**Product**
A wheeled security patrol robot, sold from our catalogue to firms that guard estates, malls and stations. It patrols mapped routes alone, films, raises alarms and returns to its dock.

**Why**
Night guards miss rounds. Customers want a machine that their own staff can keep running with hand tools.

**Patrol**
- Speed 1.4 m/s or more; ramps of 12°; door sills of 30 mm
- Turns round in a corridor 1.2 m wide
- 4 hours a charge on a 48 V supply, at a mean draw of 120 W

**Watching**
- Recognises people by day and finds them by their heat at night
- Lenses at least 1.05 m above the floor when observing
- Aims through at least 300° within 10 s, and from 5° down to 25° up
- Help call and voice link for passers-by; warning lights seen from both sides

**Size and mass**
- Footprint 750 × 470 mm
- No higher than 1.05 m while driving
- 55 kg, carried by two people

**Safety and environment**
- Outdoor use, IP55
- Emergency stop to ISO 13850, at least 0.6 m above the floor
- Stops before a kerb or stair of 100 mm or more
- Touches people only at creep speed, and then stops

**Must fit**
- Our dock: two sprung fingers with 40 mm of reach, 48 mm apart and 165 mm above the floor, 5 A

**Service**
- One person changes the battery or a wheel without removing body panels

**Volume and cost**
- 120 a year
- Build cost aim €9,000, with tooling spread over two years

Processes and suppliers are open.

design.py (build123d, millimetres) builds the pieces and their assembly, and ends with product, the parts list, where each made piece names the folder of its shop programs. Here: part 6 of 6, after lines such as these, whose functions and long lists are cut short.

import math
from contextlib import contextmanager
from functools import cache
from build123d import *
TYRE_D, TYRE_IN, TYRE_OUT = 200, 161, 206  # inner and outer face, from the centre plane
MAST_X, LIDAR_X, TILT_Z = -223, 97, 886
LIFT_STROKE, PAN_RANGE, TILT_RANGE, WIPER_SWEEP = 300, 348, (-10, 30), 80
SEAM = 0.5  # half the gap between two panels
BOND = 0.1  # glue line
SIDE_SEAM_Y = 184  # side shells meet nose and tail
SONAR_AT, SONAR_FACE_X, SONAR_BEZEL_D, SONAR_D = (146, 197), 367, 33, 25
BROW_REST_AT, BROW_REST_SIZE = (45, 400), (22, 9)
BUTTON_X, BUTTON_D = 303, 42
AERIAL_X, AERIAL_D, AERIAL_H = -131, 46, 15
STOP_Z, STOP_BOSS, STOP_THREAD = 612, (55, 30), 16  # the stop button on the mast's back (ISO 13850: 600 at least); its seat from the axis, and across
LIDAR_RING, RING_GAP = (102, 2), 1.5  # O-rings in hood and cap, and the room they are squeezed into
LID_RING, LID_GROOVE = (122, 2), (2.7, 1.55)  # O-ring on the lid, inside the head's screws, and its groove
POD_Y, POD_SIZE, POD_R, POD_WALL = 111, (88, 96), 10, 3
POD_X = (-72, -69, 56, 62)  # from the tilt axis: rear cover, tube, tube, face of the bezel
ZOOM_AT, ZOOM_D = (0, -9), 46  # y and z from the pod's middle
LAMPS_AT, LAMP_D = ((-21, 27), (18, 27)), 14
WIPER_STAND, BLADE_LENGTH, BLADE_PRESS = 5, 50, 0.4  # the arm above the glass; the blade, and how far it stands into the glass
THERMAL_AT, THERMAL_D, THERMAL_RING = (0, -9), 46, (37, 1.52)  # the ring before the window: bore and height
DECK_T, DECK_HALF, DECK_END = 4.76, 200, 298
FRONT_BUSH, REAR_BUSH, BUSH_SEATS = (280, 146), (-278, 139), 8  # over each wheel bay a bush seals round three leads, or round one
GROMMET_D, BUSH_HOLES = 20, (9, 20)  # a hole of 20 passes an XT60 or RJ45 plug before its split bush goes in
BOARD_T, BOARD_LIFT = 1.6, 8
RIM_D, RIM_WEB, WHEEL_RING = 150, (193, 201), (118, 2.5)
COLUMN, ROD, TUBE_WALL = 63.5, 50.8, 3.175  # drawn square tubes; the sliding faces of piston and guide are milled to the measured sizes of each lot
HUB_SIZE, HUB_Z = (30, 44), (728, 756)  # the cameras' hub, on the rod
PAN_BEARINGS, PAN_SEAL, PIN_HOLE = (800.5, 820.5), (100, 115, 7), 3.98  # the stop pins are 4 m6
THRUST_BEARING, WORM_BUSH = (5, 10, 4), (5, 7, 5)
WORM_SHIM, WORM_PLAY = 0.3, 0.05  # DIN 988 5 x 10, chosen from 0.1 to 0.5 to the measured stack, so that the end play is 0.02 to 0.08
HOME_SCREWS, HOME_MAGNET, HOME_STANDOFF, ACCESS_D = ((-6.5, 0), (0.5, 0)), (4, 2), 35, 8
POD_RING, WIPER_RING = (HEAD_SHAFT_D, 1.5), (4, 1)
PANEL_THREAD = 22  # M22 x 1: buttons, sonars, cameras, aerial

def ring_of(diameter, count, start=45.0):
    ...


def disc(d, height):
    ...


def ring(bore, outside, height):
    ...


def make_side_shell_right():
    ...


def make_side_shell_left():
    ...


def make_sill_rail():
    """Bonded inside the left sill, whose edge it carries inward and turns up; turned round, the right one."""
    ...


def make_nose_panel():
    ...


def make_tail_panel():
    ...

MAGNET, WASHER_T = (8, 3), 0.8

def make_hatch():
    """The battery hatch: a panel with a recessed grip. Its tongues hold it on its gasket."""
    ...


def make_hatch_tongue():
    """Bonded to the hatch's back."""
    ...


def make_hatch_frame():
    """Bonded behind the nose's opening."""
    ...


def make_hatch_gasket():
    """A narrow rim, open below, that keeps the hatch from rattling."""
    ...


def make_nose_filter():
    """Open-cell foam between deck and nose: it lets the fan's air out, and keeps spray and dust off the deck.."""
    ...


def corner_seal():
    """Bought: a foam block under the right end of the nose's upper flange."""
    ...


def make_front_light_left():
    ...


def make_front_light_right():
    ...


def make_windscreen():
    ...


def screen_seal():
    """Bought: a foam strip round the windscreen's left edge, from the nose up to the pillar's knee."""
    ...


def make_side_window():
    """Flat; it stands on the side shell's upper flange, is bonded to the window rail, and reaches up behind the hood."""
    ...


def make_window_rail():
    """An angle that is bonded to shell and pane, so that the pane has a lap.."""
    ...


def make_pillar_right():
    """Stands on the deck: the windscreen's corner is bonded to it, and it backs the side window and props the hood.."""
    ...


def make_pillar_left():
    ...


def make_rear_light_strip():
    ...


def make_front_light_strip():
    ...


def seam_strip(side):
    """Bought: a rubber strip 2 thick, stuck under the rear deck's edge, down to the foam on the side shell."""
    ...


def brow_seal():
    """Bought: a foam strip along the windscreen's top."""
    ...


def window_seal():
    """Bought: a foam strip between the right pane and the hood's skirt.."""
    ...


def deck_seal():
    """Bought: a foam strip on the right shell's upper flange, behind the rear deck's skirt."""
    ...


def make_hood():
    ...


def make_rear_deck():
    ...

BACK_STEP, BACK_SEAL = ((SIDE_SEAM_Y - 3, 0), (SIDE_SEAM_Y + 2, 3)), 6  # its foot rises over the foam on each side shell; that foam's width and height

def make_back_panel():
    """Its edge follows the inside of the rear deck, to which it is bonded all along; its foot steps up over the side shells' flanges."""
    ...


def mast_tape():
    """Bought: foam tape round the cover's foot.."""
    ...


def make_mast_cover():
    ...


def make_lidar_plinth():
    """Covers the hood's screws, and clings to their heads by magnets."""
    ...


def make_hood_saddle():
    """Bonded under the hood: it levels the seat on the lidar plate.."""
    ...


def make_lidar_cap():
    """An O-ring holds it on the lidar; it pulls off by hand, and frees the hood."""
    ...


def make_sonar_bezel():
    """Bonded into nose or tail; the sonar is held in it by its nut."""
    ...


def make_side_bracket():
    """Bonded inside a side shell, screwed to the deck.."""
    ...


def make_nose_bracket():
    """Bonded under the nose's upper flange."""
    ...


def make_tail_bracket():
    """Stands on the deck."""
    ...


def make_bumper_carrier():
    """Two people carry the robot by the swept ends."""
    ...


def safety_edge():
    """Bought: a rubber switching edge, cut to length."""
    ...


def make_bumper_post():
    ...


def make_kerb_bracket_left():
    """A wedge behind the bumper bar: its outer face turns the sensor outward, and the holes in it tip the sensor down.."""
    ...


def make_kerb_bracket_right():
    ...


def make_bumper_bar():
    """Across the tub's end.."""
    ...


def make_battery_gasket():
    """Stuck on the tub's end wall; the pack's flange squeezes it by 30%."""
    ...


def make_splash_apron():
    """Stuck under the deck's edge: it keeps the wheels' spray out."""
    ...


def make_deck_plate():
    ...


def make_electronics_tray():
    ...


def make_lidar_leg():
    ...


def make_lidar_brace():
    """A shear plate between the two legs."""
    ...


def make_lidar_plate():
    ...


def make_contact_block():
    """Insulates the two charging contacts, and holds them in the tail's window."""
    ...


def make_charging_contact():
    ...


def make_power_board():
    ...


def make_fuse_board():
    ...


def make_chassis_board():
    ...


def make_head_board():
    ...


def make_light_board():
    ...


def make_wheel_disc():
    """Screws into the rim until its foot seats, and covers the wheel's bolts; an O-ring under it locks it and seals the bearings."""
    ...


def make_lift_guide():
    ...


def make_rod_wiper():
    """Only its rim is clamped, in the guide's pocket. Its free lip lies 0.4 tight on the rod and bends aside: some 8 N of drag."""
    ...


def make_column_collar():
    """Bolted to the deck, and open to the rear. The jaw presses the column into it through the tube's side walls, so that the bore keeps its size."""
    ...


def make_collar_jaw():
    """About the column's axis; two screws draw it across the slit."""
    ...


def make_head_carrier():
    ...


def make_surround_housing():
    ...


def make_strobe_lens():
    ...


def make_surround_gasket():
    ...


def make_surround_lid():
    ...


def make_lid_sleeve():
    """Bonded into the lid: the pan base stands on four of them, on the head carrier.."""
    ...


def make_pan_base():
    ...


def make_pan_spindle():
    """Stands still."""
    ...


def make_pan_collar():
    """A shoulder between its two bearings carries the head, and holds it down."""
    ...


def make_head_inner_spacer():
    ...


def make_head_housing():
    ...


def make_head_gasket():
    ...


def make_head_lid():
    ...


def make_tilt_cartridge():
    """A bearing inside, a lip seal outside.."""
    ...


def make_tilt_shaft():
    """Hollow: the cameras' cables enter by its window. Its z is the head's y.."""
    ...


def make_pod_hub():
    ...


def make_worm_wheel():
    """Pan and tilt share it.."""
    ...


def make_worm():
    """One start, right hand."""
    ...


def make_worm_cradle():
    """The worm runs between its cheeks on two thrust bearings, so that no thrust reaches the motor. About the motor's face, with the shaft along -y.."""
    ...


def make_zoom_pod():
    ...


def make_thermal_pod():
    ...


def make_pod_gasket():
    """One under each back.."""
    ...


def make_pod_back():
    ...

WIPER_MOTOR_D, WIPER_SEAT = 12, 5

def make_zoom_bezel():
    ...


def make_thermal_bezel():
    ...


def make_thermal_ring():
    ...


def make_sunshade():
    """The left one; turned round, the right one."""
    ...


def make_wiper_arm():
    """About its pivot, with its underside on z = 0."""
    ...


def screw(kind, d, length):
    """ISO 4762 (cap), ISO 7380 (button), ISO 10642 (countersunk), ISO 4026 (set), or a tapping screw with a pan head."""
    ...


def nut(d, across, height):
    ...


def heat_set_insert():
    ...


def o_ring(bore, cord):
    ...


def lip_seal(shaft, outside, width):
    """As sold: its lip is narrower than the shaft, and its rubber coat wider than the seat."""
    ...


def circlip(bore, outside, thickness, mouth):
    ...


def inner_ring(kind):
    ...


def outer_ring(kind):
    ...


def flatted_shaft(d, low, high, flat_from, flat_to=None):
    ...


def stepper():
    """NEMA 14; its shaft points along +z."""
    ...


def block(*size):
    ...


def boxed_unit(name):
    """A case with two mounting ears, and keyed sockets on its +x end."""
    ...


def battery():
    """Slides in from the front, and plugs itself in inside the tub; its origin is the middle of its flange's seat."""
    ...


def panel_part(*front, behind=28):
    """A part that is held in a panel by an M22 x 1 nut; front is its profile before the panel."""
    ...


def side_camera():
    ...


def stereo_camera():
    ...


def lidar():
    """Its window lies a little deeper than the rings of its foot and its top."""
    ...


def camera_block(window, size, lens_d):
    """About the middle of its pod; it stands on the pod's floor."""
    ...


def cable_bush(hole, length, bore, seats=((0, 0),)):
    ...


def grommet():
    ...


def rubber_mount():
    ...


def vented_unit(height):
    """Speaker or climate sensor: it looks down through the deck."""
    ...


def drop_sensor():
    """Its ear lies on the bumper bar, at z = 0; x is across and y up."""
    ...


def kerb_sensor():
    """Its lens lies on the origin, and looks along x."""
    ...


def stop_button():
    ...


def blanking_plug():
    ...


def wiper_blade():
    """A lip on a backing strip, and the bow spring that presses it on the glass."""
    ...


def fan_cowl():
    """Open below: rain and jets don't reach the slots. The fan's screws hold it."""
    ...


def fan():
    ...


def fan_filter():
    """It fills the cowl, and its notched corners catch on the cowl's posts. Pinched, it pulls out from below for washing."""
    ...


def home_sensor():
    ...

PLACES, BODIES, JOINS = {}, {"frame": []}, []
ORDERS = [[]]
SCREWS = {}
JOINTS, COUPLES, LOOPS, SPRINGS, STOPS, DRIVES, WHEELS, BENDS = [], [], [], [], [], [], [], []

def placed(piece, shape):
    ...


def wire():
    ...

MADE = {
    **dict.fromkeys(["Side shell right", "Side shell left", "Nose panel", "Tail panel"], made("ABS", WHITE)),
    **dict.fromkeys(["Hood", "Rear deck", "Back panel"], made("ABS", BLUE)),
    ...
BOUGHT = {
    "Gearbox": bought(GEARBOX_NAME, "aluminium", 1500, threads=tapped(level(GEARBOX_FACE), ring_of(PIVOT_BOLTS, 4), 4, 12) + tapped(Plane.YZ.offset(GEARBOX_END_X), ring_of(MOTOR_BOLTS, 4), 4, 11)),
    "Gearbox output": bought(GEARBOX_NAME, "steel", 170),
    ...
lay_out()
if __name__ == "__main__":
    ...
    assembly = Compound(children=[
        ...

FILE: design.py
        *placed("Wheel O-ring", o_ring(*WHEEL_RING)),  # Wheel O-ring
        *placed("Wheel disc", make_wheel_disc()),  # Wheel disc
        *placed("Bumper bar", make_bumper_bar()),  # Bumper bar
        *placed("Bumper post", make_bumper_post()),  # Bumper post
        *placed("Button screw M6x20", screw("button", 6, 20)),  # Button screw M6x20
        *placed("Kerb bracket right", make_kerb_bracket_right()),  # Kerb bracket right
        *placed("Kerb bracket left", make_kerb_bracket_left()),  # Kerb bracket left
        *placed("Kerb sensor", kerb_sensor()),  # Kerb sensor
        *placed("Tapping screw 2.9x19", screw("tapping", 2.9, 19)),  # Tapping screw 2.9x19
        *placed("Battery gasket", make_battery_gasket()),  # Battery gasket
        *placed("Cap screw M6x18", screw("cap", 6, 18)),  # Cap screw M6x18
        *placed("Cap screw M4x12", screw("cap", 4, 12)),  # Cap screw M4x12
        *placed("Drop sensor", drop_sensor()),  # Drop sensor
        *placed("Cap screw M4x8", screw("cap", 4, 8)),  # Cap screw M4x8
        *placed("Contact block", make_contact_block()),  # Contact block
        *placed("Cap screw M4x10", screw("cap", 4, 10)),  # Cap screw M4x10
        *placed("Charging contact", make_charging_contact()),  # Charging contact
        *placed("Tapping screw 2.9x9.5", screw("tapping", 2.9, 9.5)),  # Tapping screw 2.9x9.5
        *placed("Deck plate", make_deck_plate()),  # Deck plate
        *placed("Splash apron", make_splash_apron()),  # Splash apron

        *placed("Column collar", make_column_collar()),  # Column collar
        *placed("Cap screw M5x25", screw("cap", 5, 25)),  # Cap screw M5x25
        *placed("Lock nut M5", nut(5, 8, 6.2)),  # Lock nut M5
        *placed("Grommet", grommet()),  # Grommet
        *placed("Front deck bush", cable_bush(GROMMET_D, DECK_T, 3.1, ring_of(BUSH_SEATS, 3, 0))),  # Front deck bush
        *placed("Rear deck bush", cable_bush(GROMMET_D, DECK_T, 3.1)),  # Rear deck bush
        *placed("Collar jaw", make_collar_jaw()),  # Collar jaw
        *placed("Lift guide", make_lift_guide()),  # Lift guide
        *placed("Button screw M3x5", screw("button", 3, 5)),  # Button screw M3x5
        *placed("Speaker", vented_unit(24)),  # Speaker
        *placed("Climate sensor", vented_unit(18)),  # Climate sensor
        *placed("Cap screw M4x6", screw("cap", 4, 6)),  # Cap screw M4x6
        *placed("Board spacer", ring(3.2, 6, BOARD_LIFT)),  # Board spacer
        *placed("Power board", make_power_board()),  # Power board
        *placed("Cap screw M3x14", screw("cap", 3, 14)),  # Cap screw M3x14
        *placed("Fuse board", make_fuse_board()),  # Fuse board
        *placed("Chassis board", make_chassis_board()),  # Chassis board
        *placed("Servo drive", boxed_unit("Servo drive")),  # Servo drive
        *placed("Converter 24 V", boxed_unit("Converter 24 V")),  # Converter 24 V
        *placed("Converter 12 V", boxed_unit("Converter 12 V")),  # Converter 12 V
        *placed("Cellular router", boxed_unit("Cellular router")),  # Cellular router
        *placed("Ethernet switch", boxed_unit("Ethernet switch")),  # Ethernet switch
        *placed("Safety relay", boxed_unit("Safety relay")),  # Safety relay
        *placed("Contactor", boxed_unit("Contactor")),  # Contactor
        *placed("Rubber mount", rubber_mount()),  # Rubber mount
        *placed("Electronics tray", make_electronics_tray()),  # Electronics tray
        *placed("Navigation computer", boxed_unit("Navigation computer")),  # Navigation computer
        *placed("Video processor", boxed_unit("Video processor")),  # Video processor
        *placed("Audio amplifier", boxed_unit("Audio amplifier")),  # Audio amplifier
        *placed("Button screw M4x10", screw("button", 4, 10)),  # Button screw M4x10
        *placed("Lidar leg", make_lidar_leg()),  # Lidar leg
        *placed("Lidar brace", make_lidar_brace()),  # Lidar brace
        *placed("Lidar plate", make_lidar_plate()),  # Lidar plate
        *placed("Lidar", lidar()),  # Lidar
        *placed("Countersunk screw M4x10", screw("countersunk", 4, 10)),  # Countersunk screw M4x10
        *placed("Nose panel", make_nose_panel()),  # Nose panel
        *placed("Hatch frame", make_hatch_frame()),  # Hatch frame
        *placed("Hatch gasket", make_hatch_gasket()),  # Hatch gasket
        *placed("Retaining washer", ring(4, 8, WASHER_T)),  # Retaining washer
        *placed("Nose filter", make_nose_filter()),  # Nose filter
        *placed("Corner seal right", corner_seal()),  # Corner seal right
        *placed("Corner seal left", mirror(corner_seal(), Plane.XZ)),  # Corner seal left
        *placed("Sonar bezel", make_sonar_bezel()),  # Sonar bezel
        *placed("Sonar", panel_part((SONAR_D, 0), (SONAR_D, 6.5, 0.5), (0, 6.5))),  # Sonar
        *placed("Panel nut", nut(PANEL_THREAD, 26, 4)),  # Panel nut
        *placed("Nose bracket", make_nose_bracket()),  # Nose bracket
        *placed("Front light right", make_front_light_right()),  # Front light right
        *placed("Light board", make_light_board()),  # Light board
        *placed("Front light left", make_front_light_left()),  # Front light left
        *placed("Windscreen", make_windscreen()),  # Windscreen
        *placed("Screen seal right", mirror(screen_seal(), Plane.XZ)),  # Screen seal right
        *placed("Screen seal left", screen_seal()),  # Screen seal left
        *placed("Pillar right", make_pillar_right()),  # Pillar right
        *placed("Pillar left", make_pillar_left()),  # Pillar left
        *placed("Brow seal", brow_seal()),  # Brow seal
        *placed("Tapping screw 3.5x19", screw("tapping", 3.5, 19)),  # Tapping screw 3.5x19
        *placed("Cap screw M4x14", screw("cap", 4, 14)),  # Cap screw M4x14
        *placed("Brow rest", block(*BROW_REST_SIZE, 7)),  # Brow rest
        *placed("Tapping screw 3.5x13", screw("tapping", 3.5, 13)),  # Tapping screw 3.5x13
        *placed("Tail panel", make_tail_panel()),  # Tail panel
        *placed("Tail bracket", make_tail_bracket()),  # Tail bracket
        *placed("Tail seal", block(2 * (SIDE_SEAM_Y + SEAM - BOND), BACK_SEAL, 6.6)),  # Tail seal
        *placed("Side shell right", make_side_shell_right()),  # Side shell right
        *placed("Rear light strip", make_rear_light_strip()),  # Rear light strip
        *placed("Front light strip", make_front_light_strip()),  # Front light strip
        *placed("Side bracket", make_side_bracket()),  # Side bracket
        *placed("Sill rail", make_sill_rail()),  # Sill rail
        *placed("Side window", make_side_window()),  # Side window
        *placed("Window rail", make_window_rail()),  # Window rail
        *placed("Window seal right", window_seal()),  # Window seal right
        *placed("Deck seal right", deck_seal()),  # Deck seal right
        *placed("Window seal left", mirror(window_seal(), Plane.XZ)),  # Window seal left
        *placed("Deck seal left", mirror(deck_seal(), Plane.XZ)),  # Deck seal left
        *placed("Side shell left", make_side_shell_left()),  # Side shell left
        *placed("Battery", battery()),  # Battery
        *placed("Hatch", make_hatch()),  # Hatch
        *placed("Hatch tongue", make_hatch_tongue()),  # Hatch tongue
        *placed("Insert M4", heat_set_insert()),  # Insert M4
        *placed("Bumper carrier", make_bumper_carrier()),  # Bumper carrier
        *placed("Countersunk screw M6x20", screw("countersunk", 6, 20)),  # Countersunk screw M6x20
        *placed("Safety edge", safety_edge()),  # Safety edge
        *placed("Rod wiper", make_rod_wiper()),  # Rod wiper
        *placed("Mast cover", make_mast_cover()),  # Mast cover
        *placed("Mast tape", mast_tape()),  # Mast tape
        *placed("Countersunk screw M3x14", screw("countersunk", 3, 14)),  # Countersunk screw M3x14
        *placed("Rear deck", make_rear_deck()),  # Rear deck
        *placed("Seam strip right", seam_strip(-1)),  # Seam strip right
        *placed("Seam strip left", seam_strip(1)),  # Seam strip left
        *placed("Back panel", make_back_panel()),  # Back panel
        *placed("Stop button", stop_button()),  # Stop button
        *placed("Stop button nut", nut(STOP_THREAD, 19, 3)),  # Stop button nut
        *placed("Release switch", panel_part((30, 0), (30, 8, 1.5), (0, 8))),  # Release switch
        *placed("Main switch", panel_part((30, 0), (30, 8, 1.5), (0, 8))),  # Main switch
        *placed("Fan filter", fan_filter()),  # Fan filter
        *placed("Fan", fan()),  # Fan
        *placed("Fan cowl", fan_cowl()),  # Fan cowl
        *placed("Tapping screw 3.5x32", screw("tapping", 3.5, 32)),  # Tapping screw 3.5x32
        *placed("Tapping screw 3.5x16", screw("tapping", 3.5, 16)),  # Tapping screw 3.5x16
        *placed("Lidar O-ring", o_ring(*LIDAR_RING)),  # Lidar O-ring
        *placed("Hood", make_hood()),  # Hood
        *placed("Hood saddle", make_hood_saddle()),  # Hood saddle
        *placed("Aerial", panel_part((AERIAL_D, 0), (AERIAL_D, AERIAL_H, 1), (0, AERIAL_H))),  # Aerial
        *placed("Help button", panel_part((BUTTON_D, 0), (BUTTON_D, 2), (35, 5), (33, 5), (33, 2), (0, 2))),  # Help button
        *placed("Help button ring", ring(25, 33, 3)),  # Help button ring
        *placed("Help button cap", disc(25, 3.5)),  # Help button cap
        *placed("Microphone", disc(10, 6)),  # Microphone
        *placed("Sealing washer", ring(4.3, 9, WASHER_T)),  # Sealing washer
        *placed("Button screw M4x18", screw("button", 4, 18)),  # Button screw M4x18
        *placed("Lidar plinth", make_lidar_plinth()),  # Lidar plinth
        *placed("Lidar cap", make_lidar_cap()),  # Lidar cap
        *placed("Surround housing", make_surround_housing()),  # Surround housing
        *placed("Blue strobe lens", make_strobe_lens()),  # Blue strobe lens
        *placed("Red strobe lens", make_strobe_lens()),  # Red strobe lens
        *placed("Surround camera", side_camera()),  # Surround camera
        *placed("Stereo camera", stereo_camera()),  # Stereo camera
        *placed("Large cable bush", cable_bush(BUSH_HOLES[1], TUBE_WALL + 0.5, 16)),  # Large cable bush
        *placed("Camera hub", block(*HUB_SIZE, HUB_Z[1] - HUB_Z[0])),  # Camera hub
        *placed("Head carrier", make_head_carrier()),  # Head carrier
        *placed("Countersunk screw M5x14", screw("countersunk", 5, 14)),  # Countersunk screw M5x14
        *placed("Surround gasket", make_surround_gasket()),  # Surround gasket
        *placed("Surround lid", make_surround_lid()),  # Surround lid
        *placed("Lid sleeve", make_lid_sleeve()),  # Lid sleeve
        *placed("Lid O-ring", o_ring(*LID_RING)),  # Lid O-ring
        *placed("Pan base", make_pan_base()),  # Pan base
        *placed("Countersunk screw M5x20", screw("countersunk", 5, 20)),  # Countersunk screw M5x20
        *placed("Stop pin", disc(4, 20)),  # Stop pin
        *placed("Pan seal", lip_seal(*PAN_SEAL)),  # Pan seal
        *placed("Pan spindle", make_pan_spindle()),  # Pan spindle
        *placed("Countersunk screw M4x8", screw("countersunk", 4, 8)),  # Countersunk screw M4x8
        *placed("Pan collar", make_pan_collar()),  # Pan collar
        *placed("Bearing 6805 inner ring", inner_ring("6805")),  # Bearing 6805 inner ring
        *placed("Bearing 6805 outer ring", outer_ring("6805")),  # Bearing 6805 outer ring
        *placed("Head inner spacer", make_head_inner_spacer()),  # Head inner spacer
        *placed("Head housing", make_head_housing()),  # Head housing
        *placed("Countersunk screw M4x12", screw("countersunk", 4, 12)),  # Countersunk screw M4x12
        *placed("Worm cradle", make_worm_cradle()),  # Worm cradle
        *placed("Worm bush", ring(WORM_BUSH[0] + 0.03, WORM_BUSH[1] + 0.03, WORM_BUSH[2])),  # Worm bush
        *placed("Worm", make_worm()),  # Worm
        *placed("Thrust bearing", ring(THRUST_BEARING[0] + 0.1, *THRUST_BEARING[1:])),  # Thrust bearing
        *placed("Worm shim", ring(THRUST_BEARING[0] + 0.1, THRUST_BEARING[1], WORM_SHIM)),  # Worm shim
        *placed("Stepper motor", stepper()),  # Stepper motor
        *placed("Stepper rotor", flatted_shaft(5, -23.9, 41, 9, 15)),  # Stepper rotor
        *placed("Button screw M3x8", screw("button", 3, 8)),  # Button screw M3x8
        *placed("Set screw M3x4", screw("set", 3, 4)),  # Set screw M3x4
        *placed("Washer M4", ring(4.3, 9, WASHER_T)),  # Washer M4
        *placed("Worm wheel", make_worm_wheel()),  # Worm wheel
        *placed("Home magnet", disc(*HOME_MAGNET)),  # Home magnet
        *placed("Blanking plug", blanking_plug()),  # Blanking plug
        *placed("Set screw M5x6", screw("set", 5, 6)),  # Set screw M5x6
        *placed("Shaft circlip 25", circlip(23.9, 28.6, 1.2, 20)),  # Shaft circlip 25
        *placed("Home sensor", home_sensor()),  # Home sensor
        *placed("Button screw M3x18", screw("button", 3, 18)),  # Button screw M3x18
        *placed("Tilt shaft", make_tilt_shaft()),  # Tilt shaft
        *placed("Tilt cartridge", make_tilt_cartridge()),  # Tilt cartridge
        *placed("Head gasket", make_head_gasket()),  # Head gasket
        *placed("Head lid", make_head_lid()),  # Head lid
        *placed("Short board spacer", ring(3.2, 6, 5)),  # Short board spacer
        *placed("Head board", make_head_board()),  # Head board
        *placed("Cap screw M3x12", screw("cap", 3, 12)),  # Cap screw M3x12
        *placed("Long spacer", ring(3.2, 6, HOME_STANDOFF)),  # Long spacer
        *placed("Thermal pod", make_thermal_pod()),  # Thermal pod
        *placed("Pod hub", make_pod_hub()),  # Pod hub
        *placed("Pod O-ring", o_ring(*POD_RING)),  # Pod O-ring
        *placed("Thermal bezel", make_thermal_bezel()),  # Thermal bezel
        *placed("Pod gasket", make_pod_gasket()),  # Pod gasket
        *placed("Thermal window", disc(THERMAL_D, 2)),  # Thermal window
        *placed("Thermal ring", make_thermal_ring()),  # Thermal ring
        *placed("Thermal camera", camera_block(THERMAL_AT, (60, 44, 44), 40)),  # Thermal camera
        *placed("Set screw M5x8", screw("set", 5, 8)),  # Set screw M5x8
        *placed("Pod back", make_pod_back()),  # Pod back
        *placed("Button screw M3x10", screw("button", 3, 10)),  # Button screw M3x10
        *placed("Sunshade", make_sunshade()),  # Sunshade
        *placed("Zoom pod", make_zoom_pod()),  # Zoom pod
        *placed("Zoom bezel", make_zoom_bezel()),  # Zoom bezel
        *placed("Zoom window", disc(ZOOM_D, 3)),  # Zoom window
        *placed("Infrared lamp", disc(LAMP_D, 20)),  # Infrared lamp
        *placed("Wiper O-ring", o_ring(*WIPER_RING)),  # Wiper O-ring
        *placed("Wiper motor", ring(4.1, WIPER_MOTOR_D, 26)),  # Wiper motor
        *placed("Wiper shaft", flatted_shaft(4, -29, WIPER_STAND + 4.5, WIPER_STAND - 1)),  # Wiper shaft
        *placed("Wiper arm", make_wiper_arm()),  # Wiper arm
        *placed("Wiper blade", wiper_blade()),  # Wiper blade
        *placed("Set screw M2x4", screw("set", 2, 4)),  # Set screw M2x4
        *placed("Zoom camera", camera_block(ZOOM_AT, (78, 48, 58), 40)),  # Zoom camera
    ])

    product = {
        "name": "Wheeled security patrol robot",
        "yearly": 120,
        "pieces": {**{name: {"folder": name.lower().replace(" ", "_"), **piece} for name, piece in MADE.items()}, **BOUGHT, **{name: {"bought": standard} for name, standard in SCREWS.items()}},
        "bodies": BODIES,
        "joins": JOINS,
        "joints": JOINTS,
        "stops": STOPS,
        "loops": LOOPS,
        "couples": COUPLES,
        "springs": SPRINGS,
        "bends": BENDS,
        "drives": DRIVES,
        "rolls": {"along": [1, 0, 0], "wheels": WHEELS},
        "tools": [{"on": "Zoom window-1", "at": [MAST_X + POD_X[3], POD_Y + ZOOM_AT[0], TILT_Z + ZOOM_AT[1]], "payload_kg": 0}],  # the camera's window; the robot carries no cargo
        # 48 V: battery 12 Ah (13 x 4 cells of 3 Ah), 30 A fuse on the power board. Contactor -> servo drive -> both drive motors (5.2 A rated, 10.4 A peak each) and their encoders.
        #       Precharge: key switch -> 100 ohm on the power board -> the relay's precharge contact -> the drive's bus (0.54 A at most); the contactor closes 0.5 s later.
        #       7.5 A fuse -> key switch -> two 5 A fuses -> the converters. Dock contacts -> 7.5 A fuse and three diodes side by side -> battery (5 A).
        # 24 V: converter, 5 A -> four fuses on the chassis board.
        #       1 A -> six light boards (60 mA each), help button.   2 A -> Ethernet switch -> coiled mast cable (0.9 A) -> camera hub -> cameras, strobes, head board, infrared lamps.
        #       2 A -> safety relay, contactor coil, four kerb sensors, the servo drive's logic; the relay's brake contact -> both brakes (0.5 A).
        #       3 A -> the relay's motor contact -> lift (DRV8871, 1.3 A rated; limit 2.4 A going up, 0.43 A going down), and by a 1 A fuse and a core of its own in the mast cable (0.6 A) the head board's
        #              two A4988 (0.8 A a phase) -> pan and tilt steppers, and DRV8871 -> wiper. The head board's 5 V feeds both home sensors and the wiper's angle sensor.
        # 12 V: converter, 10 A -> fuse board -> computer, video processor, amplifier (speaker, microphone), lidar, router, fan; 6.3 A at most.
        # 5 V and 3.3 V: on the chassis board, 1 A, for four sonars, drop sensor, climate sensor, the lift's Hall encoder and limit switches, and the help button.
        # Mean draw on patrol, in W: computer 22, video 9, lidar 8, router, fan and amplifier 5, cameras, hub and switch 16, brakes 9, lights 4, stop circuit 5, head and 5 V 4;
        #       82 through converters of 92% is 89. Driving takes 30 (1 m/s for three quarters of the time, with turns). 119 W is 4.7 h to flat, or 4.2 h with a tenth in reserve.
        # Stop: the stop button opens all contacts of the safety relay: all six drives lose their supply, and the brakes close. Computer and cameras stay on.
        #       Traction is cut twice: by the contactor, and by the servo drive's safe torque off. The relay doesn't close again unless the contactor's mirror contact shows it open.
        #       The relay watches both encoders. It allows more than 0.2 m/s only while the computer (lidar: nothing and no step down within 2 m) and the chassis board (sonars) both report the way clear.
        #       At each end the edge has one input, and the two kerb sensors another. A tripped input stops the robot; the relay then closes again for 0.2 m/s away from that end only.
        #       A kerb sensor trips when the floor at its spot, 350 before the axle, falls by 50 or gives no echo. That stops the robot within 171 from 0.8 m/s; it goes faster
        #       only ahead, over floor that the lidar has seen, and astern at 0.5 m/s at most, with the head facing ahead. Turns are held to 24 degrees a second.
        #       The brow of a ramp and a step under the front wheels read as such a fall. Where the map or the operator marks one, the computer mutes the front kerb sensors,
        #       for 0.2 m/s ahead and 1 m at most. The edges are never muted, and the drop sensor, 118 before the axle, still stops the robot at a fall of 60.
        #       Both poles of the release switch are inputs of the relay. With the key on it keeps all drives cut, and opens the brakes so that the robot can be pushed;
        #       the stop button, or more than 1 m/s, closes them again. The robot shuts down while the pack still has the charge for this.
        "cables": wire(),
        "order": ORDERS[0],
        "show": [{"move": {"right drive": 360, "left drive": 360, "roll": round(math.pi * TYRE_D, 1)}, "seconds": 1.5},
                 {"move": {"lift": LIFT_STROKE}, "seconds": 1.5},
                 {"move": {"pan": 120, "tilt": 25}, "seconds": 1.2},
                 {"move": {"pan": -100, "tilt": -10, "wiper": WIPER_SWEEP}, "seconds": 1.5},
                 {"move": {"pan": 0, "tilt": 0, "wiper": 0, "lift": 0}, "seconds": 1.5}],
        "spec": {"size": [750, 470, None], "grams": 55000, "volts": 48, "watts": 120, "ip": 55, "run_hours": 4},
    }
